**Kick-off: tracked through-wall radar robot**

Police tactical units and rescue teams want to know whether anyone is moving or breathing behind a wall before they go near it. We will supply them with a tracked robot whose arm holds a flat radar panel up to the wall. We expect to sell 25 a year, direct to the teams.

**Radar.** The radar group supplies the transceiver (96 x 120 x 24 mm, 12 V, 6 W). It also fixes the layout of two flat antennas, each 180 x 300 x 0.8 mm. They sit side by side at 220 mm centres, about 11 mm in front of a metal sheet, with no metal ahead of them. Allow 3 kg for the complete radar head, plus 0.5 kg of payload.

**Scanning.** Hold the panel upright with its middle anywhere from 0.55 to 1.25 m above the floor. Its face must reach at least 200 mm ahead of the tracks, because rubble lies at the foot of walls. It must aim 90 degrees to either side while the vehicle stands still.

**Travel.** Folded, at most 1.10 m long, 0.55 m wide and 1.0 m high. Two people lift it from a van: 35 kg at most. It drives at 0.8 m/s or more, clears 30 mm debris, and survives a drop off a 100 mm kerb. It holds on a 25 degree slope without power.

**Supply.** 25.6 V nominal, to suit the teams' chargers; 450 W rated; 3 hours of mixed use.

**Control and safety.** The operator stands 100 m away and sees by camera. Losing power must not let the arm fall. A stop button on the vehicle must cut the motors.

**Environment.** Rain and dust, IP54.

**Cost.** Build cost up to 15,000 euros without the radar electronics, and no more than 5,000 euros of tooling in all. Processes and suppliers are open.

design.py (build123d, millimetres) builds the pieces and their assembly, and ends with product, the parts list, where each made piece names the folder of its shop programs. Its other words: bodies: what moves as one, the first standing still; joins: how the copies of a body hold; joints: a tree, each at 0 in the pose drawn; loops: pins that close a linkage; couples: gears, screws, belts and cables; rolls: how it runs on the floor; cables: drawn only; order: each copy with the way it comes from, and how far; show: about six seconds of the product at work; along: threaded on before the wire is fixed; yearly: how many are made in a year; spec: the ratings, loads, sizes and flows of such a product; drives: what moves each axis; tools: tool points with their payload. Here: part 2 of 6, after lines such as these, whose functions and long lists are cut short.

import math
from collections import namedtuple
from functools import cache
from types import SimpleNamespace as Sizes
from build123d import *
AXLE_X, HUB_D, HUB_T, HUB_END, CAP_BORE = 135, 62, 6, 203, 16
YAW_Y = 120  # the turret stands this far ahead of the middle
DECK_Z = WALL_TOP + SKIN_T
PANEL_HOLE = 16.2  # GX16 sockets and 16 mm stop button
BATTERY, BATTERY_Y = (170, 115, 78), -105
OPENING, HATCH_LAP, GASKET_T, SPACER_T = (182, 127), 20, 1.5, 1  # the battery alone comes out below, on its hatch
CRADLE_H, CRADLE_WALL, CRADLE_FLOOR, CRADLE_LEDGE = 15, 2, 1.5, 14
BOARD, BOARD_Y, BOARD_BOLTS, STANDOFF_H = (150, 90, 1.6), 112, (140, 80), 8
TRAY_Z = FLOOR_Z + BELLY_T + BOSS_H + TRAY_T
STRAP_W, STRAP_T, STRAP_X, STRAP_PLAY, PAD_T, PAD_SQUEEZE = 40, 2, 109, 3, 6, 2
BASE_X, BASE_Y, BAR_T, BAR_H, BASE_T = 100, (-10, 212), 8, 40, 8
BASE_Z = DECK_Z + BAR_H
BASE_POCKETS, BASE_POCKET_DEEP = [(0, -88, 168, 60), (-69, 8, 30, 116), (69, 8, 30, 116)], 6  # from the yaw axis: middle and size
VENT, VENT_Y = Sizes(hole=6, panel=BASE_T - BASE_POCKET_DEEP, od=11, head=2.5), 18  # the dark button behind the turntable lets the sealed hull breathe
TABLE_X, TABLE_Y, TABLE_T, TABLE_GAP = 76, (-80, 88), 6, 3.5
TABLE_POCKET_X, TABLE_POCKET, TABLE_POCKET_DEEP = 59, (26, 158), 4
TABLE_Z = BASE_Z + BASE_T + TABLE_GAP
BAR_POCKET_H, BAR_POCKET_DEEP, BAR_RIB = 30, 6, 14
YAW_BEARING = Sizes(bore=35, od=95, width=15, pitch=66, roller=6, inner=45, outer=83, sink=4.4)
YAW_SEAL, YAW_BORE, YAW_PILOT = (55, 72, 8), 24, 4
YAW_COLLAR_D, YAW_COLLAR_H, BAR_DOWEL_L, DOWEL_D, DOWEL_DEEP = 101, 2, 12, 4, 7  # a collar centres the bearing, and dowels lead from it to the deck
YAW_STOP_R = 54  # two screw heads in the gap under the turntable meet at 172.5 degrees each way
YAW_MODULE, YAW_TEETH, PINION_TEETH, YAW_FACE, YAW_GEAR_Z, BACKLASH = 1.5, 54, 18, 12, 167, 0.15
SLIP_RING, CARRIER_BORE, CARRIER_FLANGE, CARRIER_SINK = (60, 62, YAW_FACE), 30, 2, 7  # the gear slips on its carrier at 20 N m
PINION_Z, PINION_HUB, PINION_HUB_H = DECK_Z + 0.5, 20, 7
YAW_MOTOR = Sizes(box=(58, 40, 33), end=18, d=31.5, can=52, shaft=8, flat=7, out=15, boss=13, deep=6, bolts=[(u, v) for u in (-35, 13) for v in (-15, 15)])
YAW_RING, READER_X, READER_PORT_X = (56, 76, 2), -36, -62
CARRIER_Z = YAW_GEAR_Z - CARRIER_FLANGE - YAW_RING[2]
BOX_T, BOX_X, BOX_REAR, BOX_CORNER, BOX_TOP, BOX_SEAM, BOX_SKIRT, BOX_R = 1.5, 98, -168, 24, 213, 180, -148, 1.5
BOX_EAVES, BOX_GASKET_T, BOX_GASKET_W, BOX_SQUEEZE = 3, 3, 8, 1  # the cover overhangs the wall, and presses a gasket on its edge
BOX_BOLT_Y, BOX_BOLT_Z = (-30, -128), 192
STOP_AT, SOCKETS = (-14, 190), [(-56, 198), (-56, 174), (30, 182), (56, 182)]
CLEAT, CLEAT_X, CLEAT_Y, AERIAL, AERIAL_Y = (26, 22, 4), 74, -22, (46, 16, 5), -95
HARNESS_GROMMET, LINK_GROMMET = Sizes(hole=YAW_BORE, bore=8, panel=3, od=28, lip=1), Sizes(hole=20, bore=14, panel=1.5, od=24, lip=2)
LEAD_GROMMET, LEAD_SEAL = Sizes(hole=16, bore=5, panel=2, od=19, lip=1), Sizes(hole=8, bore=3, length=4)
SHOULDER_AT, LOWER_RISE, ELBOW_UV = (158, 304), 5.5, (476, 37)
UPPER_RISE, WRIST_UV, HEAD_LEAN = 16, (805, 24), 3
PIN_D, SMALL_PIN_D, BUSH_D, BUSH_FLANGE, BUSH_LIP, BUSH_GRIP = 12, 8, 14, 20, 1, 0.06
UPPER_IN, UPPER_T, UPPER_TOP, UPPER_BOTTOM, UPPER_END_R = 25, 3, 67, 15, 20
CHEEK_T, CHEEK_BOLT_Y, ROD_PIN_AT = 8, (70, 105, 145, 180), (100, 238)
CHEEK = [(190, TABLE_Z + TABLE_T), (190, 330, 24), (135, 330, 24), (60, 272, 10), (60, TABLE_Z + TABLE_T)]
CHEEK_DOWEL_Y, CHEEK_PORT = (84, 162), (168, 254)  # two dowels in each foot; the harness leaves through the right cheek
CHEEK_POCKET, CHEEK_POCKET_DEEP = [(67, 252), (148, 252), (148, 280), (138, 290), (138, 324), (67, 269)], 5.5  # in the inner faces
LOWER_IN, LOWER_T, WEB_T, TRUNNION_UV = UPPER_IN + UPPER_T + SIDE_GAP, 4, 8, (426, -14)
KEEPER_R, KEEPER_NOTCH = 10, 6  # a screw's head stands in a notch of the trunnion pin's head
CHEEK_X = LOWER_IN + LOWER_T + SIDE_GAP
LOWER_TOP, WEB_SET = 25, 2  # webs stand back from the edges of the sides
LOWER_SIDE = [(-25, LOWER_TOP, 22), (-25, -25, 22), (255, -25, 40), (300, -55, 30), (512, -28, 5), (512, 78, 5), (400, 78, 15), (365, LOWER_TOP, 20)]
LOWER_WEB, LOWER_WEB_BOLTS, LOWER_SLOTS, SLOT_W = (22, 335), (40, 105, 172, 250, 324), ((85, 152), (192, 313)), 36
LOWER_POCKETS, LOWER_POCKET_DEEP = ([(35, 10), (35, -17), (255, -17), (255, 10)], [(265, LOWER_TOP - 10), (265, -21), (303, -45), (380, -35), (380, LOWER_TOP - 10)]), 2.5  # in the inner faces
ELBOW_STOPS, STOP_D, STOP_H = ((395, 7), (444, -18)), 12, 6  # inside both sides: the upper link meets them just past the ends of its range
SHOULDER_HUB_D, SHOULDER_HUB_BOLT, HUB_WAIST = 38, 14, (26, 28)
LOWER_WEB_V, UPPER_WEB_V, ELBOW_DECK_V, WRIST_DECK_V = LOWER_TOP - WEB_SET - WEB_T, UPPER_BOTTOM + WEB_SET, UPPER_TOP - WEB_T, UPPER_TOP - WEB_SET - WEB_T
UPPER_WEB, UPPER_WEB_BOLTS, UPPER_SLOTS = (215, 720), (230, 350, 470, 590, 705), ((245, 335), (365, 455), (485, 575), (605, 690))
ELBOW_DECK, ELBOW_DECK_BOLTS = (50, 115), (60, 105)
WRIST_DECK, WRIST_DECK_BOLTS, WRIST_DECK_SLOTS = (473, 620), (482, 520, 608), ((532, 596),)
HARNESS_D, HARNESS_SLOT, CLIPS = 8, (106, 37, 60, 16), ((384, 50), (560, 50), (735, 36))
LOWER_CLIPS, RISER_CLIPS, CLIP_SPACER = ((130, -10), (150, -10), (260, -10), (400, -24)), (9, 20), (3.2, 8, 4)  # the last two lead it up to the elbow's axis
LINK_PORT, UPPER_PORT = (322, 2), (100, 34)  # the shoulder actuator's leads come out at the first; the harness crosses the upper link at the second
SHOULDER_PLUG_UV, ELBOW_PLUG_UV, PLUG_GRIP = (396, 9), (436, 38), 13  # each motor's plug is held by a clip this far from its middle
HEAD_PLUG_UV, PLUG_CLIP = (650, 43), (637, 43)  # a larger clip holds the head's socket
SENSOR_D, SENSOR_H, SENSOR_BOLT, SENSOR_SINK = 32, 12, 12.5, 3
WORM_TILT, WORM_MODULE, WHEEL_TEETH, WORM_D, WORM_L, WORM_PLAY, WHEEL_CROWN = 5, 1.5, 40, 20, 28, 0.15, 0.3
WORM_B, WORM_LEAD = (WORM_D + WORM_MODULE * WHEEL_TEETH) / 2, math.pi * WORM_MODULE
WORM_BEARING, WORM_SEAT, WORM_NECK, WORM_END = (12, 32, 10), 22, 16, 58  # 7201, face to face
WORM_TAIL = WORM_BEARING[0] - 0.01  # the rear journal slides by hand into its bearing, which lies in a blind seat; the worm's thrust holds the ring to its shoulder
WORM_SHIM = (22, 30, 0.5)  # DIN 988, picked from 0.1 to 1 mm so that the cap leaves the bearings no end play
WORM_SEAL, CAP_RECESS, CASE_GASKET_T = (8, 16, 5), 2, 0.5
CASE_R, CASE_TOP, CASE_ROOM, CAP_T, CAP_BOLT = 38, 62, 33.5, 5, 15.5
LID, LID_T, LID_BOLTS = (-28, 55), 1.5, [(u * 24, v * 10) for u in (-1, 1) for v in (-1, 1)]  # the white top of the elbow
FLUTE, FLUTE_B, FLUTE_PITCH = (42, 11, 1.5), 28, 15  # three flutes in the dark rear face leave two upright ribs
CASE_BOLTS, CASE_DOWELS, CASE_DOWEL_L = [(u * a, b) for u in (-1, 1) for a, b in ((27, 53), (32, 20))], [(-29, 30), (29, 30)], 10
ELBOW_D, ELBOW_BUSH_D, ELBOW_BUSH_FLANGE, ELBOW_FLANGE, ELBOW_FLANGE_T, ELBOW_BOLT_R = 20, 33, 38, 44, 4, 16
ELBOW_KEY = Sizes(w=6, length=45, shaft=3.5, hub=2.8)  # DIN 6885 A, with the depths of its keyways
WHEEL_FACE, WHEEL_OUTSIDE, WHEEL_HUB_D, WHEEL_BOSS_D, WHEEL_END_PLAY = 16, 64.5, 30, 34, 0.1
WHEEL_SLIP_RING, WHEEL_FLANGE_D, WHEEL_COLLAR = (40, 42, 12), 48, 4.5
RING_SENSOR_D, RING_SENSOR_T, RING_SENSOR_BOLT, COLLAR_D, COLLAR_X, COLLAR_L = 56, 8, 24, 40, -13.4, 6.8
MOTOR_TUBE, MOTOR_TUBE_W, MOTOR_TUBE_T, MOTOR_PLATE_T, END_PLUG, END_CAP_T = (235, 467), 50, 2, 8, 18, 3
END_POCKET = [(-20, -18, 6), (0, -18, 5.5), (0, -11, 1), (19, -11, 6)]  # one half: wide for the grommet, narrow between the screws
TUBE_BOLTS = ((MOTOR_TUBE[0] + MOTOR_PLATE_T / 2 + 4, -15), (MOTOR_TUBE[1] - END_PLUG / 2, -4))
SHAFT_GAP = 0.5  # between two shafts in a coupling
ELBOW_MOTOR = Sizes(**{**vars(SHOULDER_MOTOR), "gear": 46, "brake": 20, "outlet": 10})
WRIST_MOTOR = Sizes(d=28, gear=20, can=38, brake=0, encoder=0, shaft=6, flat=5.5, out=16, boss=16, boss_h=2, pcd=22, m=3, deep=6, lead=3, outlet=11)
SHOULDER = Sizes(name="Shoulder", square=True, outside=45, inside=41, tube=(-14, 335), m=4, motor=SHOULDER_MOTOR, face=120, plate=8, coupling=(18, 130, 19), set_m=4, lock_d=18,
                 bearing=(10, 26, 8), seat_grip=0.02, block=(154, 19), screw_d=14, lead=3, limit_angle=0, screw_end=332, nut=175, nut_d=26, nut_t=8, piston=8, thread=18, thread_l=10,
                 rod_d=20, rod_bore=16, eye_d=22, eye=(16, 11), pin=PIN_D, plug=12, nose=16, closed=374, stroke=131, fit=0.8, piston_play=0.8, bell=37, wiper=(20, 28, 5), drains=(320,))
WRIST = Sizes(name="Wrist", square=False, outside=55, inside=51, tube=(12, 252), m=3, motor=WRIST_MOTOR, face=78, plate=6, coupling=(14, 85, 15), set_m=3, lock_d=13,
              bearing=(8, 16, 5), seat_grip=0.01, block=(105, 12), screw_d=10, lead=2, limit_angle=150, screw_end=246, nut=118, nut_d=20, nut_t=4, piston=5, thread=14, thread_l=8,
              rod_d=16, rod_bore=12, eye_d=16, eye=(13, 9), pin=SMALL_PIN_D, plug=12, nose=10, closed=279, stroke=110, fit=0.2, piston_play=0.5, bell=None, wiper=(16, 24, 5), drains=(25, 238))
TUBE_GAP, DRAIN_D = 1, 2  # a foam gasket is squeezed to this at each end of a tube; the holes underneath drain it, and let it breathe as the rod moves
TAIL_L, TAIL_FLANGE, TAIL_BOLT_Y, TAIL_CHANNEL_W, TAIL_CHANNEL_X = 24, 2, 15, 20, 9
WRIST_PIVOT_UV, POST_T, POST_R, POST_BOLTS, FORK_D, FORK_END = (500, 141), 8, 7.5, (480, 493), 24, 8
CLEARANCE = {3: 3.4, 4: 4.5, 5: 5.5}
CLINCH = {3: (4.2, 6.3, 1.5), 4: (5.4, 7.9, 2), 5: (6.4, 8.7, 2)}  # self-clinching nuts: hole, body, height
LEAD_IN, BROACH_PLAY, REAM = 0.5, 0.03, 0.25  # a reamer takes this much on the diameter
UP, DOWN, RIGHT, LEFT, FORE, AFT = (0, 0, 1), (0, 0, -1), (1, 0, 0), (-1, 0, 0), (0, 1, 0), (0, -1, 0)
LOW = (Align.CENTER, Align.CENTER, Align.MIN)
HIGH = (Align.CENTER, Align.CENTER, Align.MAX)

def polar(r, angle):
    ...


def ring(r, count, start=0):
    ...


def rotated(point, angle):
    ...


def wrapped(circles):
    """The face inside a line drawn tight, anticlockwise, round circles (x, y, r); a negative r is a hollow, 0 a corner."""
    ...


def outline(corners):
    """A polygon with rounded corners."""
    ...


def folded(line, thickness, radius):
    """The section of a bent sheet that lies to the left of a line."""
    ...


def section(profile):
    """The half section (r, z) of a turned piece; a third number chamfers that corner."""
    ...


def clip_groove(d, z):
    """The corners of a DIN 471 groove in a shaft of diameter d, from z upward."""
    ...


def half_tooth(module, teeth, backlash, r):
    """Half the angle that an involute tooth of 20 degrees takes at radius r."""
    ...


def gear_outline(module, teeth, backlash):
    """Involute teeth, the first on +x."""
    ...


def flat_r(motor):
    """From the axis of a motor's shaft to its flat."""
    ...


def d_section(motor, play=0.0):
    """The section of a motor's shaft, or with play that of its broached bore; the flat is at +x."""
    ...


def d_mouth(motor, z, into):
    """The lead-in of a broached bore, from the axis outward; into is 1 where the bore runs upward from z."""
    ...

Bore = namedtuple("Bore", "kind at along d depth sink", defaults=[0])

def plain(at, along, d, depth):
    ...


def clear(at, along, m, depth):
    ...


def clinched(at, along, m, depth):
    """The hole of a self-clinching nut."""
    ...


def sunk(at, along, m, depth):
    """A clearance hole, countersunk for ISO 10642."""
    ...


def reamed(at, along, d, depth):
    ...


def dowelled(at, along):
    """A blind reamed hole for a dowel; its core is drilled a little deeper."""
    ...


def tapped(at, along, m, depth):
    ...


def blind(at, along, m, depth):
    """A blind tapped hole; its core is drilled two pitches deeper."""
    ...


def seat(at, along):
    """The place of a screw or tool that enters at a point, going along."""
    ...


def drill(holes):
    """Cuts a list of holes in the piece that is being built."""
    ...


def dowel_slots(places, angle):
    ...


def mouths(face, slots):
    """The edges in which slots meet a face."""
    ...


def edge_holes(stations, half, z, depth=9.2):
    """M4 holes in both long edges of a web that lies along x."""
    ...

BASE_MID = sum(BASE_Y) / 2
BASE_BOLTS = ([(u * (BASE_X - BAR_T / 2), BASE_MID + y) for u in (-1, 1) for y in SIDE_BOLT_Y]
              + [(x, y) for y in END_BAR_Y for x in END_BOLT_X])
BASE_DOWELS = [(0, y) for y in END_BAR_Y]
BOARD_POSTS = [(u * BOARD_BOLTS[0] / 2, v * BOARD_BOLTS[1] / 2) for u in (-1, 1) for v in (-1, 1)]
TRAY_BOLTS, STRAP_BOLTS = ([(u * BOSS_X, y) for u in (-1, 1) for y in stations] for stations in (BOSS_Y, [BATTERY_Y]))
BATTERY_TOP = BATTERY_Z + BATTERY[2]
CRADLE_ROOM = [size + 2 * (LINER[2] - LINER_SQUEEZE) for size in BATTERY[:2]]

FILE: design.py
def make_battery_cradle():
    """Bonded to the hatch. It holds the pack in its liners while both go up into the hull."""
    with BuildPart() as cradle:
        with BuildSketch():
            RectangleRounded(*[size + 2 * CRADLE_WALL for size in CRADLE_ROOM], 4 + CRADLE_WALL)
            RectangleRounded(*[size - 2 * CRADLE_LEDGE for size in CRADLE_ROOM], 8, mode=Mode.SUBTRACT)
        extrude(amount=CRADLE_H)
        chamfer(cradle.faces().sort_by(Axis.Z)[-1].outer_wire().edges(), 1)
        with BuildSketch(Plane.XY.offset(CRADLE_FLOOR)):
            RectangleRounded(*CRADLE_ROOM, 4)
        extrude(amount=CRADLE_H, mode=Mode.SUBTRACT)
    return cradle.part


STRAP_HALF = [(BATTERY[0] / 2 + STRAP_PLAY, BATTERY_TOP + PAD_T - PAD_SQUEEZE), (BATTERY[0] / 2 + STRAP_PLAY, TRAY_Z), (STRAP_X, TRAY_Z)]
STRAP_LINE = [(-x, z) for x, z in STRAP_HALF[::-1]] + STRAP_HALF
STRAP_HOLES = [clear((x, y - BATTERY_Y, TRAY_Z + STRAP_T), DOWN, 4, STRAP_T) for x, y in STRAP_BOLTS]


def make_battery_strap():
    with BuildPart() as strap:
        with BuildSketch(Plane.XZ):
            add(folded(STRAP_LINE, STRAP_T, STRAP_T))
        extrude(amount=STRAP_W / 2, both=True)
        drill(STRAP_HOLES)
    return strap.part


def make_foam_pad(length, width, thickness):
    with BuildPart() as pad:
        with BuildSketch():
            RectangleRounded(length, width, 3)
        extrude(amount=thickness)
    return pad.part


def make_battery_pad():
    return make_foam_pad(BATTERY[0] - 20, STRAP_W - 4, PAD_T)


def make_controller_board():
    with BuildPart() as board:
        with BuildSketch():
            Rectangle(*BOARD[:2])
            with Locations(*BOARD_POSTS):
                Circle(1.6, mode=Mode.SUBTRACT)
        extrude(amount=BOARD[2])
    return board.part


# =============================================================== Arm base and radio box
def bar_holes(stations, dowels=()):
    return ([hole for u in stations for hole in (blind((u, 0, 0), UP, 4, 11), blind((u, 0, BAR_H), DOWN, 4, 9.5))]
            + [hole for u in dowels for hole in (dowelled((u, 0, 0), UP), dowelled((u, 0, BAR_H), DOWN))])


SIDE_BAR_L, END_BAR_L, END_DOWEL_X = BASE_Y[1] - BASE_Y[0], 2 * (BASE_X - BAR_T), [BASE_DOWELS[0][0]]


def bar_pockets(length, stations):
    """Middle and length of each pocket in a bar's inner face, between its holes."""
    ribs = [-length / 2, *sorted(stations), length / 2]
    return [((a + b) / 2, b - a - BAR_RIB) for a, b in zip(ribs, ribs[1:]) if b - a > 2 * BAR_RIB]


def make_base_bar(length, stations, dowels=()):
    with BuildPart() as bar:
        Box(length, BAR_T, BAR_H, align=LOW)
        with BuildSketch(Plane.XZ.offset(-BAR_T / 2)):
            for middle, span in bar_pockets(length, [*stations, *dowels]):
                with Locations((middle, BAR_H / 2)):
                    RectangleRounded(span, BAR_POCKET_H, 6)
        extrude(amount=BAR_POCKET_DEEP, mode=Mode.SUBTRACT)
        drill(bar_holes(stations, dowels))
    return bar.part


BASE_OVERHANG = 2
OUTER_BOLTS, INNER_BOLTS = ring(YAW_BEARING.outer / 2, 8, 22.5), ring(YAW_BEARING.inner / 2, 8, 22.5)
BASE_PLATE_HOLES = ([sunk((x, y - YAW_Y, BASE_T), DOWN, 4, BASE_T) for x, y in BASE_BOLTS] + [tapped((*at, BASE_T), DOWN, 4, BASE_T) for at in OUTER_BOLTS + [(0, -YAW_STOP_R)]]
                    + [reamed((x, y - YAW_Y, 0), UP, DOWEL_D, BASE_T) for x, y in BASE_DOWELS] + [plain((0, VENT_Y - YAW_Y, BASE_T), DOWN, VENT.hole, VENT.panel)])


def make_base_plate():
    with BuildPart() as plate:
        with BuildSketch():
            with Locations((0, BASE_MID - YAW_Y)):
                RectangleRounded(2 * (BASE_X + BASE_OVERHANG), SIDE_BAR_L + 2 * BASE_OVERHANG, 3)
            Circle(YAW_SEAL[1] / 2, mode=Mode.SUBTRACT)  # seat of the lip seal
        extrude(amount=BASE_T)
        with BuildSketch():
            for x, y, *size in BASE_POCKETS:
                with Locations((x, y)):
                    RectangleRounded(*size, 10)
        extrude(amount=BASE_POCKET_DEEP, mode=Mode.SUBTRACT)
        chamfer(plate.faces().sort_by(Axis.Z)[-1].inner_wires()[0].edges(), LEAD_IN)
        revolve(section([(YAW_BEARING.od / 2, 0), (YAW_BEARING.od / 2, -YAW_COLLAR_H, 0.3), (YAW_COLLAR_D / 2, -YAW_COLLAR_H), (YAW_COLLAR_D / 2, 0)]), Axis.Z)
        drill(BASE_PLATE_HOLES)
    return plate.part


YAW_HUB_H = TABLE_Z - BASE_Z
YAW_HUB_HOLES = [clear((*at, YAW_HUB_H), DOWN, 4, YAW_HUB_H) for at in INNER_BOLTS]


def make_yaw_hub():
    pilot, r, bore = YAW_BEARING.bore / 2 - 0.02, YAW_SEAL[0] / 2, YAW_BORE / 2
    with BuildPart() as hub:
        revolve(section([(bore, -YAW_PILOT, 1), (pilot, -YAW_PILOT, LEAD_IN), (pilot, 0), (r, 0, 1), (r, YAW_HUB_H, LEAD_IN), (pilot, YAW_HUB_H), (pilot, YAW_HUB_H + YAW_PILOT, LEAD_IN), (bore, YAW_HUB_H + YAW_PILOT, 1)]), Axis.Z)
        drill(YAW_HUB_HOLES)
    return hub.part


CHEEK_BOLTS, CHEEK_DOWELS = ([(u * (CHEEK_X + CHEEK_T / 2), y - YAW_Y) for u in (-1, 1) for y in stations] for stations in (CHEEK_BOLT_Y, CHEEK_DOWEL_Y))
TABLE_HOLES = [sunk((*at, TABLE_T), DOWN, 4, TABLE_T) for at in INNER_BOLTS] + [sunk((*at, 0), UP, 4, TABLE_T) for at in CHEEK_BOLTS] + [tapped((0, YAW_STOP_R, 0), UP, 4, TABLE_T)]
TABLE_FITS = [reamed((*at, TABLE_T), DOWN, DOWEL_D, TABLE_T) for at in CHEEK_DOWELS[1::2]]


def table_slots():
    """Each cheek's front dowel, under the shoulder's pin, stands in a hole, and its rear one in a slot."""
    return dowel_slots(CHEEK_DOWELS[::2], 90)


def make_turntable():
    with BuildPart() as table:
        with BuildSketch():
            with Locations((0, sum(TABLE_Y) / 2)):
                RectangleRounded(2 * TABLE_X, TABLE_Y[1] - TABLE_Y[0], 8)
            Circle(YAW_BEARING.bore / 2 + 0.1, mode=Mode.SUBTRACT)
        extrude(amount=TABLE_T)
        with BuildSketch():
            with Locations(*[(u * TABLE_POCKET_X, sum(TABLE_Y) / 2) for u in (-1, 1)]):
                RectangleRounded(*TABLE_POCKET, 8)
        extrude(amount=TABLE_POCKET_DEEP, mode=Mode.SUBTRACT)
        extrude(table_slots(), TABLE_T, mode=Mode.SUBTRACT)
        chamfer(mouths(table.faces().sort_by(Axis.Z)[-1], table_slots()), LEAD_IN)
        drill(TABLE_HOLES + TABLE_FITS)
    return table.part


CARRIER_H = BASE_Z - YAW_BEARING.width - CARRIER_Z
CARRIER_CLIP = YAW_GEAR_Z + YAW_FACE + 0.1 - CARRIER_Z
CARRIER_HOLES = [hole for at in INNER_BOLTS[::2] for hole in (clear((*at, 0), UP, 4, CARRIER_H), Bore("flat", (*at, 0), UP, 7.5, CARRIER_SINK))]


def make_yaw_carrier():
    """It also centres the encoder's ring, which so keeps the turret's angle when the gear slips."""
    pilot, r, bore, spigot, top = YAW_BEARING.bore / 2 - 0.02, SLIP_RING[0] / 2, CARRIER_BORE / 2, YAW_RING[0] / 2 - 0.02, CARRIER_H + YAW_PILOT
    flange, under, over = YAW_RING[1] / 2, YAW_RING[2], YAW_GEAR_Z - CARRIER_Z
    with BuildPart() as carrier:
        revolve(section([(bore, 0, 1), (spigot, 0, 0.3), (spigot, under), (flange, under), (flange, over), (r, over), *clip_groove(SLIP_RING[0], CARRIER_CLIP), (r, CARRIER_H, LEAD_IN),
                         (pilot, CARRIER_H), (pilot, top, LEAD_IN), (bore, top)]), Axis.Z)
        drill(CARRIER_HOLES)
    return carrier.part


def make_yaw_gear():
    with BuildPart() as gear:
        extrude(gear_outline(YAW_MODULE, YAW_TEETH, BACKLASH), YAW_FACE)
        with Locations(seat((0, 0, 0), UP)):
            CounterSinkHole(SLIP_RING[1] / 2, SLIP_RING[1] / 2 + LEAD_IN, YAW_FACE, 90)
    return gear.part


PINION_H = PINION_HUB_H + YAW_FACE
PINION_HOLES = [tapped((PINION_HUB / 2, 0, PINION_HUB_H / 2), LEFT, 4, PINION_HUB / 2 - 1)]


def make_yaw_pinion():
    with BuildPart() as pinion:
        revolve(section(d_mouth(YAW_MOTOR, 0, 1) + [(PINION_HUB / 2, 0), (PINION_HUB / 2, PINION_HUB_H), (0, PINION_HUB_H)]), Axis.Z)
        extrude(Pos(0, 0, PINION_HUB_H) * gear_outline(YAW_MODULE, PINION_TEETH, BACKLASH), YAW_FACE)
        extrude(d_section(YAW_MOTOR, BROACH_PLAY), PINION_H, mode=Mode.SUBTRACT)
        drill(PINION_HOLES)
    return pinion.part


BOX_FRONT = BASE_Y[0] - BASE_OVERHANG - 0.5
BOX_HALF = [(BOX_X - BOX_CORNER, BOX_REAR), (BOX_X, BOX_REAR + BOX_CORNER), (BOX_X, BOX_FRONT)]
BOX_LINE = [(-x, y) for x, y in BOX_HALF[::-1]] + BOX_HALF
BOX_H = BOX_TOP - BOX_T - (BOX_GASKET_T - BOX_SQUEEZE) - DECK_Z
BOX_BOLTS = [(u, y) for u in (-1, 1) for y in BOX_BOLT_Y]
BOX_HOLES = ([plain((x, BOX_REAR, z - DECK_Z), FORE, PANEL_HOLE, BOX_T) for x, z in [STOP_AT] + SOCKETS]
             + [clinched((u * BOX_X, y, BOX_BOLT_Z - DECK_Z), (-u, 0, 0), 3, BOX_T) for u, y in BOX_BOLTS])


def make_box_wall():
    with BuildPart() as wall:
        extrude(folded(BOX_LINE, BOX_T, BOX_R), BOX_H)
        drill(BOX_HOLES)
    return wall.part


def make_box_front():
    with BuildPart() as front:
        Box(2 * (BOX_X - BOX_T), BOX_H, BOX_T, align=(Align.CENTER, Align.MIN, Align.MIN))
    return front.part


def make_box_gasket():
    """Closed-cell foam, stuck under the cover."""
    half = BOX_HALF[:2] + [(BOX_X, BOX_FRONT)]
    with BuildPart() as gasket:
        with BuildSketch():
            edge = add(outline([(*at, 1) for at in half + [(-x, y) for x, y in half[::-1]]]))
            offset(edge, -BOX_GASKET_W, kind=Kind.INTERSECTION, mode=Mode.SUBTRACT)
        extrude(amount=-BOX_GASKET_T)
    return gasket.part


COVER_X = BOX_X + CLINCH[3][2]  # the skirts lie on the nuts, and clear of the wall
COVER_LINE = [(-COVER_X, BOX_SEAM), (-COVER_X, BOX_TOP - BOX_T), (COVER_X, BOX_TOP - BOX_T), (COVER_X, BOX_SEAM)]
COVER_HOLES = ([clear((u * (COVER_X + BOX_T), y, BOX_BOLT_Z), (-u, 0, 0), 3, BOX_T) for u, y in BOX_BOLTS]
               + [plain((0, AERIAL_Y, BOX_TOP), DOWN, 8.2, BOX_T)])


def make_box_cover():
    edge, rear = COVER_X - BOX_R, BOX_REAR - BOX_EAVES
    half = [(edge + rear - BOX_SKIRT, rear, 5), (edge, BOX_SKIRT)]
    with BuildPart() as cover:
        with BuildSketch(Plane.XZ.offset(-BOX_FRONT)):
            add(folded(COVER_LINE, BOX_T, BOX_R))
        extrude(amount=BOX_FRONT - BOX_SKIRT)
        extrude(Pos(0, 0, BOX_TOP - BOX_T) * outline(half + [(-x, *rest) for x, *rest in half[::-1]]), BOX_T)
        drill(COVER_HOLES)
    return cover.part


# =============================================================== Arm
# A plate of the arm is drawn flat; hand is 1 where its outer face is the upper one, -1 where it is the lower.
def outer(hand, thickness):
    """The height of a plate's outer face, and the way into the plate from there."""
    return (thickness, DOWN) if hand > 0 else (0, UP)


def sensor_bolts(at):
    return [(at[0] + u * SENSOR_BOLT, at[1]) for u in (-1, 1)]


def cheek_holes(hand):
    (z, way), foot = outer(-hand, CHEEK_T), TABLE_Z + TABLE_T
    return ([reamed((*SHOULDER_AT, z), way, BUSH_D, CHEEK_T), reamed((*ROD_PIN_AT, z), way, PIN_D, CHEEK_T)]
            + ([plain((*CHEEK_PORT, z), way, YAW_BORE, CHEEK_T)] if hand > 0 else [tapped((*at, z), way, 3, CHEEK_T) for at in sensor_bolts(SHOULDER_AT)])
            + [blind((y, foot, CHEEK_T / 2), FORE, 4, 11.2) for y in CHEEK_BOLT_Y] + [dowelled((y, foot, CHEEK_T / 2), FORE) for y in CHEEK_DOWEL_Y])


def make_shoulder_cheek(hand):
    """Its foot is milled square in the set-up that reams both bores, and is dowelled to the turntable, so the two cheeks' bores stand in line."""
    with BuildPart() as cheek:
        extrude(outline(CHEEK), CHEEK_T)
        with BuildSketch(Plane.XY.offset(0 if hand > 0 else CHEEK_T)):
            add(outline([(*at, 6) for at in CHEEK_POCKET]))
        extrude(amount=hand * CHEEK_POCKET_DEEP, mode=Mode.SUBTRACT)
        drill(cheek_holes(hand))
    return cheek.part


HUB_BOLTS, ELBOW_BOLTS = ring(SHOULDER_HUB_BOLT, 2), ring(ELBOW_BOLT_R, 6, 30)
ELBOW_DOWELS = ring(ELBOW_BOLT_R, 3, 60)
KEY_NOTCH_W, KEY_NOTCH_TO = ELBOW_KEY.w + 0.4, ELBOW_D / 2 + ELBOW_KEY.hub
LOWER_BOLTS = HUB_BOLTS + [(u, LOWER_WEB_V + WEB_T / 2) for u in LOWER_WEB_BOLTS]
CLIP_DROP = 11  # from a clip's screw to its cable
# The screws of the lower link's clips, and how each clip is turned: first the motor plug's, then the harness's
LOWER_CLIP_BOLTS = ([(SHOULDER_PLUG_UV[0] + PLUG_GRIP, SHOULDER_PLUG_UV[1] + CLIP_DROP, 180)] + [(u, v - CLIP_DROP, 0) for u, v in LOWER_CLIPS]
                    + [(ELBOW_UV[0] - CLIP_DROP, v, -90) for v in RISER_CLIPS])


def lower_side_holes(hand):
    z, way = outer(hand, LOWER_T)
    holes = [sunk((*at, z), way, m, LOWER_T) for m, places in ((4, LOWER_BOLTS), (5, ELBOW_STOPS)) for at in places]
    holes += [reamed((*at, z), way, d, LOWER_T) for at, d in (((0, 0), PIN_D), (TRUNNION_UV, PIN_D), (ELBOW_UV, ELBOW_D))]
    if hand > 0:  # the left side takes the elbow's torque
        holes += [tapped((ELBOW_UV[0] + u, ELBOW_UV[1] + v, z), way, 4, LOWER_T) for u, v in ELBOW_BOLTS]
        holes += [reamed((ELBOW_UV[0] + u, ELBOW_UV[1] + v, z), way, DOWEL_D, LOWER_T) for u, v in ELBOW_DOWELS]
    else:  # the right side carries the harness
        holes += [tapped((u, v, z), way, 3, LOWER_T) for u, v, _ in LOWER_CLIP_BOLTS] + [plain((*LINK_PORT, z), way, LINK_GROMMET.hole, LOWER_T)]
        holes += [tapped((TRUNNION_UV[0] - KEEPER_R, TRUNNION_UV[1], z), way, 3, LOWER_T)]
    return holes


def make_lower_side(hand):
    with BuildPart() as side:
        extrude(outline(LOWER_SIDE), LOWER_T)
        with BuildSketch(Plane.XY.offset(0 if hand > 0 else LOWER_T)):
            for corners in LOWER_POCKETS:
                add(outline([(*at, 10) for at in corners]))
        extrude(amount=hand * LOWER_POCKET_DEEP, mode=Mode.SUBTRACT)
        if hand > 0:  # the elbow shaft's key passes here, and shows where the wheel's keyway stands
            with Locations(ELBOW_UV):
                Box(KEY_NOTCH_TO, KEY_NOTCH_W, LOWER_T, align=(Align.MIN, Align.CENTER, Align.MIN), mode=Mode.SUBTRACT)
        drill(lower_side_holes(hand))
    return side.part


STOP_HOLES = [tapped((0, 0, 0), UP, 5, STOP_H)]


def make_elbow_stop():
    with BuildPart() as stop:
        Cylinder(STOP_D / 2, STOP_H, align=LOW)
        chamfer(stop.edges().sort_by(Axis.Z)[-1], LEAD_IN)
        drill(STOP_HOLES)
    return stop.part


def make_web(span, half, bolts, slots=(), more=()):
    """A plate between the two sides of a link, tapped in both edges."""
    with BuildPart() as web:
        with BuildSketch():
            with Locations((sum(span) / 2, 0)):
                Rectangle(span[1] - span[0], 2 * half)
            for start, end in slots:
                with Locations(((start + end) / 2, 0)):
                    RectangleRounded(end - start, SLOT_W, 8, mode=Mode.SUBTRACT)
        extrude(amount=WEB_T)
        drill(edge_holes(bolts, half, WEB_T / 2) + list(more))
    return web.part


WRIST_DECK_HOLES = [clear((u, 0, WEB_T), DOWN, 4, WEB_T) for u in POST_BOLTS]


def make_lower_web():
    return make_web(LOWER_WEB, LOWER_IN, LOWER_WEB_BOLTS, LOWER_SLOTS)


def make_upper_web():
    return make_web(UPPER_WEB, UPPER_IN, UPPER_WEB_BOLTS, UPPER_SLOTS)


def make_elbow_deck():
    return make_web(ELBOW_DECK, UPPER_IN, ELBOW_DECK_BOLTS)


def make_wrist_deck():
    return make_web(WRIST_DECK, UPPER_IN, WRIST_DECK_BOLTS, WRIST_DECK_SLOTS, WRIST_DECK_HOLES)


SHOULDER_HUB_HOLES = ([blind((*at, u * LOWER_IN), (0, 0, -u), 4, 9.2) for u in (-1, 1) for at in HUB_BOLTS]
                      + [tapped((0, HUB_WAIST[0] / 2, 0), AFT, 5, HUB_WAIST[0] / 2 - 1)])


def make_shoulder_hub():
    half = [(HUB_WAIST[0] / 2, HUB_WAIST[1] / 2), (SHOULDER_HUB_D / 2, HUB_WAIST[1] / 2), (SHOULDER_HUB_D / 2, LOWER_IN, LEAD_IN), (PIN_D / 2, LOWER_IN, LEAD_IN)]
    with BuildPart() as hub:
        revolve(section(half + [(r, -z, *edge) for r, z, *edge in half[::-1]]), Axis.Z)
        drill(SHOULDER_HUB_HOLES)
    return hub.part


PIN_HEAD, PIN_TAIL, END_PLAY = 2, 3, 0.5


def make_pin(d, grip):
    """A headed pivot pin with a circlip groove; it runs in holes of d H7."""
    r = d / 2 - 0.02
    groove = [(min(x, r), z) for x, z in clip_groove(d, grip + END_PLAY)]
    with BuildPart() as pin:
        revolve(section([(0, -PIN_HEAD), (r + 3, -PIN_HEAD, LEAD_IN), (r + 3, 0), (r, 0), *groove, (r, grip + PIN_TAIL, LEAD_IN), (0, grip + PIN_TAIL)]), Axis.Z)
    return pin.part


def make_trunnion_pin():
    """The notch keeps it still in the link's sides, so that the actuator swings on its bushes."""
    plain_pin = make_pin(PIN_D, 2 * LOWER_OUT)
    with BuildPart() as pin:
        add(plain_pin)
        with Locations((KEEPER_R, 0, 0)):
            Cylinder(KEEPER_NOTCH / 2, PIN_HEAD, align=HIGH, mode=Mode.SUBTRACT)
    return pin.part


def make_bush(bore, od, flange, length):
    """Its flange stands on z = 0."""
    r = bore / 2 + 0.02
    with BuildPart() as bush:
        revolve(section([(r, BUSH_LIP - length), (od / 2, BUSH_LIP - length, 0.3), (od / 2, 0), (flange / 2, 0), (flange / 2, BUSH_LIP), (r, BUSH_LIP)]), Axis.Z)
    return bush.part


def make_short_bush(bore, od, flange):
    """No stock bush is as short as the upper link's sides are thick. Its bore is left wide for the press to close it."""
    return make_bush(bore + 0.04, od + BUSH_GRIP, flange, UPPER_T + BUSH_LIP)


def make_sleeve(length):
    with BuildPart() as sleeve:
        revolve(section([(PIN_D / 2 + 0.1, 0, 0.3), (PIN_D / 2 + 3, 0, 0.3), (PIN_D / 2 + 3, length, 0.3), (PIN_D / 2 + 0.1, length, 0.3)]), Axis.Z)
    return sleeve.part


UPPER_BOLTS = ([rotated(at, WORM_TILT) for at in CASE_BOLTS]
               + [(u, v + WEB_T / 2) for v, stations in ((ELBOW_DECK_V, ELBOW_DECK_BOLTS), (WRIST_DECK_V, WRIST_DECK_BOLTS), (UPPER_WEB_V, UPPER_WEB_BOLTS)) for u in stations])
TUBE_SIDE_BOLTS = [rotated((a, WORM_B + b), WORM_TILT) for a, b in TUBE_BOLTS]
RING_SENSOR_BOLTS = ring(RING_SENSOR_BOLT, 2)
ELBOW_PLUG_CLIP = ELBOW_PLUG_UV[0] - PLUG_GRIP, ELBOW_PLUG_UV[1]


def upper_side_holes(hand):
    z, way = outer(hand, UPPER_T)
    holes = [sunk((*at, z), way, 4, UPPER_T) for at in UPPER_BOLTS + TUBE_SIDE_BOLTS]
    holes += [reamed((0, 0, z), way, ELBOW_BUSH_D, UPPER_T), reamed((*WRIST_UV, z), way, BUSH_D, UPPER_T)]
    inner, out = outer(-hand, UPPER_T)
    holes += [reamed((*rotated(CASE_DOWELS[0], WORM_TILT), inner), out, DOWEL_D, UPPER_T)]
    if hand < 0:  # the left side carries both angle sensors and the harness
        holes += [sunk((*at, z), way, 3, UPPER_T) for at in RING_SENSOR_BOLTS] + [tapped((*at, z), way, 3, UPPER_T) for at in sensor_bolts(WRIST_UV)]
        holes += [tapped((u, v - CLIP_DROP, z), way, 3, UPPER_T) for u, v in (*CLIPS, PLUG_CLIP, ELBOW_PLUG_CLIP)]
    else:
        holes += [plain((*UPPER_PORT, z), way, HARNESS_GROMMET.hole, UPPER_T)]
    return holes


def upper_slots():
    """The gear case's rear dowel stands in a hole, and its front one in a slot along the worm; the two set the worm's distance from its wheel."""
    return dowel_slots([rotated(CASE_DOWELS[1], WORM_TILT)], WORM_TILT)

def make_upper_side(hand):
    ear_u, ear_v = TUBE_SIDE_BOLTS[1]
    heel = (*rotated((10 - CASE_R, CASE_TOP + LID_T - 10), WORM_TILT), 10)
    with BuildPart() as side:
        with BuildSketch():
            add(wrapped([(0, 0, CASE_R), (110, 40, 58), (235, UPPER_BOTTOM - 120, -120), (730, UPPER_BOTTOM - 100, -100), (*WRIST_UV, UPPER_END_R), (775, UPPER_TOP - 30, 30),
                         (ear_u + 30, UPPER_TOP + 12, -12), (ear_u, ear_v - 3, 12), (ear_u - 90, UPPER_TOP + 100, -100), (60, UPPER_TOP + WEB_SET + 0.5 - 60, 60), heel]))
            if hand < 0:
                with Locations(HARNESS_SLOT[:2]):
                    SlotOverall(*HARNESS_SLOT[2:], mode=Mode.SUBTRACT)
        extrude(amount=UPPER_T)
        extrude(upper_slots(), UPPER_T, mode=Mode.SUBTRACT)
        chamfer(mouths(side.faces().sort_by(Axis.Z)[0 if hand > 0 else -1], upper_slots()), LEAD_IN)
        drill(upper_side_holes(hand))
    return side.part


# ---- Elbow gear
CAP_BOLTS = [(WORM_B + u * CAP_BOLT, v * CAP_BOLT) for u in (-1, 1) for v in (-1, 1)]
CASE_X = UPPER_IN - CASE_GASKET_T
CASE_PORT, GREASE_X, WORM_BORE = -18.5, (-COLLAR_X, COLLAR_X), WORM_BEARING[1] + 0.02  # the bearings slide in by hand
CASE_HOLES = ([blind((*at, u * CASE_X), (0, 0, -u), 4, 7.7) for u in (-1, 1) for at in CASE_BOLTS]
              + [blind((CASE_R, b, x), LEFT, 3, 6) for b, x in CAP_BOLTS] + [blind((a, CASE_TOP, x), AFT, 3, 4.5) for a, x in LID_BOLTS]
              + [dowelled((*at, u * CASE_X), (0, 0, -u)) for u in (-1, 1) for at in CASE_DOWELS]
              + [tapped((-CASE_R, 0, x), RIGHT, 8, 7) for x in GREASE_X] + [plain((CASE_R, 0, CASE_PORT), LEFT, LEAD_SEAL.hole, 7)])


def case_outline():
    return wrapped([(0, 0, CASE_R), (CASE_R, CASE_TOP, 0), (10 - CASE_R, CASE_TOP - 10, 10)])


def case_room():
    neck = WORM_SEAT - 2
    with BuildSketch() as room:
        Circle(CASE_ROOM)
        with Locations((0, WORM_B - 5)):
            RectangleRounded(2 * neck, WORM_BEARING[1] + 11, 6)
    return room.face()


def case_flutes():
    with BuildSketch() as flutes:
        with Locations((FLUTE_B, 0)):
            with GridLocations(0, FLUTE_PITCH, 1, 3):
                RectangleRounded(*FLUTE[:2], 4)
    return flutes.faces()


def make_elbow_case():
    """The link's two sides close it, each on a gasket. The M8 holes let in the grease and the key for the sensor's collar, and then take plugs."""
    with BuildPart() as case:
        extrude(case_outline(), CASE_X, both=True)
        extrude(case_room(), CASE_X, both=True, mode=Mode.SUBTRACT)
        with BuildSketch(Plane.YZ.offset(-CASE_R)):
            add(case_flutes())
        extrude(amount=FLUTE[2], mode=Mode.SUBTRACT)
        with Locations(seat((CASE_R, WORM_B, 0), LEFT)):
            CounterSinkHole(WORM_BORE / 2, WORM_BORE / 2 + LEAD_IN, CASE_R, 90)
            Cylinder(WORM_BORE / 2, CASE_R + WORM_SEAT + WORM_BEARING[2], align=HIGH, mode=Mode.SUBTRACT)
            Cylinder(WORM_BEARING[1] / 2 - 3, CASE_R + WORM_SEAT + WORM_BEARING[2] + 1, align=HIGH, mode=Mode.SUBTRACT)
        drill(CASE_HOLES)
    return case.part


def make_case_gasket():
    """Oil-proof gasket paper."""
    with BuildPart() as gasket:
        with BuildSketch():
            add(case_outline())
            add(case_room(), mode=Mode.SUBTRACT)
            with Locations(*CASE_BOLTS, *CASE_DOWELS):
                Circle(CLEARANCE[4] / 2, mode=Mode.SUBTRACT)
        extrude(amount=CASE_GASKET_T)
    return gasket.part


LID_HOLES = [clear((*at, LID_T), DOWN, 3, LID_T) for at in LID_BOLTS]


def make_elbow_lid():
    """Closes the link's top over the gear case and the worm's cap."""
    with BuildPart() as lid:
        with BuildSketch():
            with Locations((sum(LID) / 2, 0)):
                RectangleRounded(LID[1] - LID[0], 2 * UPPER_IN - 0.6, 1.5)
        extrude(amount=LID_T)
        drill(LID_HOLES)
    return lid.part


CAP_SPIGOT = CASE_R - WORM_SEAT - WORM_BEARING[2] - WORM_SHIM[2]
WORM_CAP_HOLES = [clear((u * CAP_BOLT, v * CAP_BOLT, CAP_T), DOWN, 3, CAP_T) for u in (-1, 1) for v in (-1, 1)] + [plain((0, 0, CAP_T), DOWN, WORM_SEAL[0] + 2, CAP_T + CAP_SPIGOT - CAP_RECESS)]


def make_worm_cap():
    with BuildPart() as cap:
        with BuildSketch():
            RectangleRounded(2 * CAP_BOLT + 9, 2 * CAP_BOLT + 9, 4.5)
        extrude(amount=CAP_T)
        Cylinder(WORM_BEARING[1] / 2 - 0.05, CAP_SPIGOT, align=HIGH)
        with Locations((0, 0, -CAP_SPIGOT)):
            Cylinder(WORM_BEARING[1] / 2 - 3, CAP_RECESS, align=LOW, mode=Mode.SUBTRACT)
        with Locations((0, 0, CAP_T)):  # seat of the lip seal
            CounterSinkHole(WORM_SEAL[1] / 2, WORM_SEAL[1] / 2 + LEAD_IN, WORM_SEAL[2], 90)
        drill(WORM_CAP_HOLES)
    return cap.part


WORM_TIP, WORM_ROOT, WORM_FLAT_L = WORM_D / 2 + WORM_MODULE, WORM_D / 2 - 1.2 * WORM_MODULE, 12
WORM_ROOT_W = WORM_LEAD / 2 - 2.4 * WORM_MODULE * math.tan(math.radians(20))


def worm_profile():
    journal, neck, end, r = WORM_BEARING[0] / 2, WORM_NECK / 2, WORM_SEAT + WORM_BEARING[2], ELBOW_MOTOR.shaft / 2 - 0.01
    return [(0, -end), (WORM_TAIL / 2, -end, LEAD_IN), (WORM_TAIL / 2, -WORM_SEAT), (neck, -WORM_SEAT), (neck, -WORM_L / 2), (WORM_TIP, -WORM_L / 2, 1), (WORM_TIP, WORM_L / 2, 1),
            (neck, WORM_L / 2), (neck, WORM_SEAT), (journal, WORM_SEAT), (journal, end, LEAD_IN), (r, end), (r, WORM_END, LEAD_IN), (0, WORM_END)]


def make_worm():
    """Bought with its wheel: one right-hand start, case-hardened and ground, its ends machined to order."""
    top = WORM_ROOT_W / 2 + (WORM_TIP + 0.5 - WORM_ROOT) * math.tan(math.radians(20))
    groove = section([(WORM_ROOT, -WORM_ROOT_W / 2), (WORM_TIP + 0.5, -top), (WORM_TIP + 0.5, top), (WORM_ROOT, WORM_ROOT_W / 2)])
    turn = Solid.sweep(groove, Edge.make_helix(WORM_LEAD, WORM_LEAD, WORM_D / 2), is_frenet=True)
    with BuildPart() as worm:
        revolve(Rot(0, 0, 90) * section(worm_profile()), Axis.Z)
        for k in range(-4, 4):
            add(Pos(0, 0, k * WORM_LEAD) * turn, mode=Mode.SUBTRACT)
        with Locations((flat_r(ELBOW_MOTOR), 0, WORM_END)):
            Box(4, 10, WORM_FLAT_L, align=(Align.MIN, Align.CENTER, Align.MAX), mode=Mode.SUBTRACT)
    return worm.part


KEY_CLOCK = 180 - LOWER_RISE - UPPER_RISE - WORM_TILT  # from the worm's axis to the key, which points along the lower link
WHEEL_BOSS = COLLAR_X + COLLAR_L / 2, UPPER_IN - WHEEL_END_PLAY


def tooth_gap():
    """The room between two teeth of the wheel, about +x: it follows the worm's thread round the throat, and widens toward both faces."""
    root, top, sections = WORM_B - WORM_TIP - 0.2 * WORM_MODULE, WORM_B - WORM_ROOT + 0.2, []
    for k in range(-2, 3):
        at = lambda r, side: polar(r, side * (180 / WHEEL_TEETH - half_tooth(WORM_MODULE, WHEEL_TEETH, WORM_PLAY + k * k * WHEEL_CROWN, r)))
        flanks = [Edge.make_three_point_arc(at(root, side), at((root + top) / 2, side), at(top, side)) for side in (-1, 1)]
        gap = Wire(flanks + [Edge.make_line(at(r, -1), at(r, 1)) for r in (root, top)])
        sections.append(Pos(0, k * WORM_LEAD / 12) * gap.rotate(Axis((WORM_B, 0, 0), FORE), 30 * k))
    return Solid.make_loft(sections)


def make_worm_wheel():
    """Bought: a throated bronze rim, bored for the tolerance ring. The lands at both ends of the bore centre it."""
    land, bore, face, band = WHEEL_SLIP_RING[0] / 2, WHEEL_SLIP_RING[1] / 2, WHEEL_FACE / 2, WHEEL_SLIP_RING[2] / 2
    with BuildPart() as wheel:
        revolve(section([(bore, -face, LEAD_IN), (WHEEL_OUTSIDE / 2, -face, 1.5), (WHEEL_OUTSIDE / 2, face, 1.5), (land, face), (land, band), (bore, band)]), Axis.Z)
        Torus(WORM_B, WORM_D / 2 - WORM_MODULE, mode=Mode.SUBTRACT)
        with PolarLocations(0, WHEEL_TEETH, 90 + 180 / WHEEL_TEETH - KEY_CLOCK):
            add(tooth_gap(), mode=Mode.SUBTRACT)
    return wheel.part


WHEEL_HUB_END, WHEEL_CLIP = LOWER_IN - WHEEL_END_PLAY, WHEEL_FACE / 2


def make_wheel_hub():
    """It runs in the upper link's bushes, so the gear is whole before the shaft goes in."""
    bore, hub, boss, face, band, end = ELBOW_D / 2, WHEEL_HUB_D / 2, WHEEL_BOSS_D / 2, WHEEL_FACE / 2, WHEEL_SLIP_RING[2] / 2, WHEEL_HUB_END
    land, step, flange = WHEEL_SLIP_RING[0] / 2 - 0.01, WHEEL_SLIP_RING[1] / 2 - 0.01, WHEEL_FLANGE_D / 2
    groove = [(min(x, land), z) for x, z in clip_groove(WHEEL_SLIP_RING[0], WHEEL_CLIP)]
    with BuildPart() as part:
        revolve(section([(bore, -end, LEAD_IN), (hub, -end, LEAD_IN), (hub, WHEEL_BOSS[0]), (flange, WHEEL_BOSS[0]), (flange, -face), (step, -face), (step, -band), (land, -band), *groove,
                         (land, face + WHEEL_COLLAR, LEAD_IN), (boss, face + WHEEL_COLLAR), (boss, WHEEL_BOSS[1]), (hub, WHEEL_BOSS[1]), (hub, end, LEAD_IN), (bore, end, LEAD_IN)]), Axis.Z)
        Box(KEY_NOTCH_TO, ELBOW_KEY.w, 2 * end, align=(Align.MIN, Align.CENTER, Align.CENTER), mode=Mode.SUBTRACT)
    return part.part


LOWER_OUT = LOWER_IN + LOWER_T
ELBOW_SHAFT_HOLES = ([clear((*at, -LOWER_OUT - ELBOW_FLANGE_T), UP, 4, ELBOW_FLANGE_T) for at in ELBOW_BOLTS]
                     + [reamed((*at, -LOWER_OUT - ELBOW_FLANGE_T), UP, DOWEL_D, ELBOW_FLANGE_T) for at in ELBOW_DOWELS])
KEY_FLOOR = ELBOW_D / 2 - ELBOW_KEY.shaft


def make_elbow_shaft():
    """Its flange is screwed and pinned to the lower link, and its key holds the worm wheel's hub still."""
    r, back = ELBOW_D / 2 - 0.02, -LOWER_OUT - ELBOW_FLANGE_T
    groove = [(min(x, r), z) for x, z in clip_groove(ELBOW_D, LOWER_OUT + END_PLAY)]
    with BuildPart() as shaft:
        revolve(section([(0, back + 6), (CAP_BORE / 2, back + 6), (CAP_BORE / 2, back, LEAD_IN), (ELBOW_FLANGE / 2, back, LEAD_IN), (ELBOW_FLANGE / 2, -LOWER_OUT), (r, -LOWER_OUT), *groove, (r, LOWER_OUT + 4, 1), (0, LOWER_OUT + 4)]), Axis.Z)
        with BuildSketch(Plane.YZ.offset(KEY_FLOOR)):
            SlotOverall(ELBOW_KEY.length, ELBOW_KEY.w, rotation=90)
        extrude(amount=ELBOW_KEY.w, mode=Mode.SUBTRACT)
        drill(ELBOW_SHAFT_HOLES)
    return shaft.part


ELBOW_FACE = TUBE_BOLTS[0][0] + MOTOR_PLATE_T / 2
DRIVE_SHAFT = WORM_END + SHAFT_GAP, ELBOW_FACE - ELBOW_MOTOR.out - SHAFT_GAP


def make_drive_shaft():
    """Its flat runs from end to end, so that a coupling slides back and the motor lifts out."""
    r, length = ELBOW_MOTOR.shaft / 2, DRIVE_SHAFT[1] - DRIVE_SHAFT[0]  # ground bar, h9
    with BuildPart() as shaft:
        revolve(section([(0, 0), (r, 0, LEAD_IN), (r, length, LEAD_IN), (0, length)]), Axis.Z)
        with Locations((flat_r(ELBOW_MOTOR), 0, 0)):
            Box(r, 2 * r, length, align=(Align.MIN, Align.CENTER, Align.MIN), mode=Mode.SUBTRACT)
    return shaft.part


# The motor's tube and its two ends are drawn along z, which is a; x is down and y to the robot's left.
TUBE_PLUG = MOTOR_TUBE_W - 2 * MOTOR_TUBE_T - SHOULDER.fit
MOTOR_TUBE_HOLES = [clear((-b, u * MOTOR_TUBE_W / 2, a), (0, -u, 0), 4, MOTOR_TUBE_T) for u in (-1, 1) for a, b in TUBE_BOLTS]


def make_motor_tube():
    with BuildPart() as tube:
        with BuildSketch(Plane.XY.offset(MOTOR_TUBE[0])):
            RectangleRounded(MOTOR_TUBE_W, MOTOR_TUBE_W, MOTOR_TUBE_T + 1)
            RectangleRounded(MOTOR_TUBE_W - 2 * MOTOR_TUBE_T, MOTOR_TUBE_W - 2 * MOTOR_TUBE_T, 1, mode=Mode.SUBTRACT)
        extrude(amount=MOTOR_TUBE[1] - MOTOR_TUBE[0])
        drill(MOTOR_TUBE_HOLES)
    return tube.part


def motor_bolts(motor):
    return ring(motor.pcd / 2, 4, 45)


ELBOW_PLATE_HOLES = ([reamed((0, 0, MOTOR_PLATE_T), DOWN, ELBOW_MOTOR.boss, MOTOR_PLATE_T)] + [sunk((*at, 0), UP, 3, MOTOR_PLATE_T) for at in motor_bolts(ELBOW_MOTOR)]
                     + [blind((-TUBE_BOLTS[0][1], u * TUBE_PLUG / 2, MOTOR_PLATE_T / 2), (0, -u, 0), 4, 8.2) for u in (-1, 1)])


def make_elbow_motor_plate():
    with BuildPart() as plate:
        with BuildSketch():
            RectangleRounded(TUBE_PLUG, TUBE_PLUG, 2)
        extrude(amount=MOTOR_PLATE_T)
        drill(ELBOW_PLATE_HOLES)
    return plate.part


END_PORT, END_POCKET_DEEP = (-ELBOW_MOTOR.outlet, 8), END_PLUG + END_CAP_T - LEAD_GROMMET.panel
END_CAP_HOLES = [plain((*END_PORT, END_CAP_T), DOWN, LEAD_GROMMET.hole, END_CAP_T)] + [blind((-TUBE_BOLTS[1][1], u * TUBE_PLUG / 2, -END_PLUG / 2), (0, -u, 0), 4, 8.2) for u in (-1, 1)]


def make_motor_tube_cap():
    with BuildPart() as cap:
        with BuildSketch():
            RectangleRounded(MOTOR_TUBE_W, MOTOR_TUBE_W, MOTOR_TUBE_T + 1)
        extrude(amount=END_CAP_T)
        with BuildSketch():
            RectangleRounded(TUBE_PLUG, TUBE_PLUG, 2)
        extrude(amount=-END_PLUG)
        chamfer(cap.faces().sort_by(Axis.Z)[0].edges(), LEAD_IN)
        with BuildSketch(Plane.XY.offset(-END_PLUG)):
            add(outline(END_POCKET + [(x, -y, r) for x, y, r in END_POCKET[::-1]]))
        extrude(amount=END_POCKET_DEEP, mode=Mode.SUBTRACT)
        drill(END_CAP_HOLES)
    return cap.part


# ---- Screw actuators: one pattern in two sizes, a. Their pins lie along y.
def radial(a, z, count, r):
    """Mouths and ways of screws that go in through an actuator's tube."""
    return [((*polar(r, angle), z), (*polar(-1, angle), 0)) for angle in (90, 270, 0, 180)[:count]]


def tube_stations(a):
    """Where screws hold the tail, the motor plate, the bearing block and the nose, and how many."""
    return {"tail": (0, 4) if a.square else (a.tube[0] + 6, 2), "plate": (a.face + a.plate / 2, 2), "block": (a.block[0] + a.block[1] / 2, 4), "nose": (a.tube[1] - a.plug / 2, 2)}


def tube_screws(a, station, r):
    z, count = tube_stations(a)[station]
    if station == "tail":  # the shoulder's stand in pairs, beside the motor's lead
        return [((u * r, y, z), (-u, 0, 0)) for u in (1, -1) for y in ((-TAIL_BOLT_Y, TAIL_BOLT_Y) if a.square else (0,))]
    return radial(a, z, count, r)


def plug_r(a):
    return (a.inside - a.fit) / 2


def plug_holes(a, station, bore):
    """Tapped holes for the tube's screws, in a plug whose bore is that wide."""
    wall = plug_r(a) - bore / 2
    return [(blind(at, way, a.m, 7) if wall > 11 else tapped(at, way, a.m, wall + 1)) for at, way in tube_screws(a, station, plug_r(a))]


def motor_length(m):
    return m.gear + m.can + m.brake + m.encoder


SHOULDER_PORT = (SHOULDER.outside / 2, 0, 0)  # the motor's lead trails behind it while the tube goes on, and is then led up through here


def actuator_tube_holes(a):
    holes = [clear(at, way, a.m, 3) for station in tube_stations(a) for at, way in tube_screws(a, station, a.outside / 2)] + [plain((-a.outside / 2, 0, z), RIGHT, DRAIN_D, 3) for z in a.drains]
    return holes + ([plain(at, way, BUSH_D + 0.25, 3) for at, way in radial(a, 0, 2, a.outside / 2)] + [plain(SHOULDER_PORT, LEFT, LEAD_GROMMET.hole, 2)] if a.square else [])


def tube_outline(a, size, corner):
    with BuildSketch() as shape:
        RectangleRounded(size, size, corner) if a.square else Circle(size / 2)
    return shape.face()


def make_actuator_tube(a):
    with BuildPart() as tube:
        with BuildSketch(Plane.XY.offset(a.tube[0] + TUBE_GAP)):
            add(tube_outline(a, a.outside, 3))
            add(tube_outline(a, a.inside, 1), mode=Mode.SUBTRACT)
        extrude(amount=a.tube[1] - a.tube[0] - 2 * TUBE_GAP)
        drill(actuator_tube_holes(a))
    return tube.part


def make_tube_gasket(a):
    """Closed-cell foam. It is slipped over the plug of the tail or the nose, whose flange presses it on the tube's end."""
    with BuildPart() as gasket:
        with BuildSketch():
            add(tube_outline(a, a.outside, 3))
            add(tube_outline(a, 2 * plug_r(a), 2), mode=Mode.SUBTRACT)
        extrude(amount=GASKET_T)
    return gasket.part


SHOULDER_TAIL_HOLES = [reamed((0, plug_r(SHOULDER), 0), AFT, BUSH_D, 2 * plug_r(SHOULDER))] + plug_holes(SHOULDER, "tail", 0)


def make_shoulder_tail():
    """Its flange closes the tube. The channel in its top is open to the front, and slides over the motor's lead."""
    r, side = plug_r(SHOULDER), TAIL_CHANNEL_W / 2
    half = [(-r, -r, 2), (r, -r, 2), (r, -side, 0.5), (TAIL_CHANNEL_X, -side, 6)]
    with BuildPart() as tail:
        with BuildSketch(Plane.XY.offset(SHOULDER.tube[0])):
            add(outline(half + [(x, -y, corner) for x, y, corner in half[::-1]]))
        extrude(amount=TAIL_L)
        with BuildSketch(Plane.XY.offset(SHOULDER.tube[0])):
            add(tube_outline(SHOULDER, SHOULDER.outside, 3))
        extrude(amount=-TAIL_FLANGE)
        drill(SHOULDER_TAIL_HOLES)
    return tail.part


WRIST_TAIL_ROOM, WRIST_TAIL_FACE, WRIST_PORT = 38, WRIST.tube[0] - 2, (WRIST_MOTOR.outlet, 0)  # the motor's lead runs straight out, through the fork's slot
WRIST_TAIL_HOLES = [reamed((0, FORK_D / 2, 0), AFT, SMALL_PIN_D, FORK_D)._replace(sink=0), plain((*WRIST_PORT, WRIST_TAIL_FACE + LEAD_SEAL.length), DOWN, LEAD_SEAL.hole, LEAD_SEAL.length)] + plug_holes(WRIST, "tail", WRIST_TAIL_ROOM)


def make_wrist_tail():
    start, r, room = WRIST.tube[0], plug_r(WRIST), WRIST_TAIL_ROOM / 2
    with BuildPart() as tail:
        revolve(section([(0, -FORK_END), (FORK_D / 2, -FORK_END, 2), (FORK_D / 2, WRIST_TAIL_FACE), (WRIST.outside / 2, WRIST_TAIL_FACE, LEAD_IN), (WRIST.outside / 2, start), (r, start),
                         (r, start + 11, LEAD_IN), (room, start + 11), (room, start + 2), (0, start + 2)]), Axis.Z)
        with Locations((0, 0, WRIST_TAIL_FACE)):
            Box(FORK_D + 2, POST_T + 0.4, WRIST_TAIL_FACE + FORK_END, align=HIGH, mode=Mode.SUBTRACT)
        drill(WRIST_TAIL_HOLES)
    return tail.part


def motor_plate_holes(a):
    windows = [plain((plug_r(a), 0, hole.at[2]), LEFT, a.set_m + 2, 3) for hole in coupling_holes(a)] if a.bell else []  # for the coupling's screws
    return [sunk((*at, a.face + a.plate), DOWN, 3, a.plate) for at in motor_bolts(a.motor)] + plug_holes(a, "plate", a.motor.boss) + windows
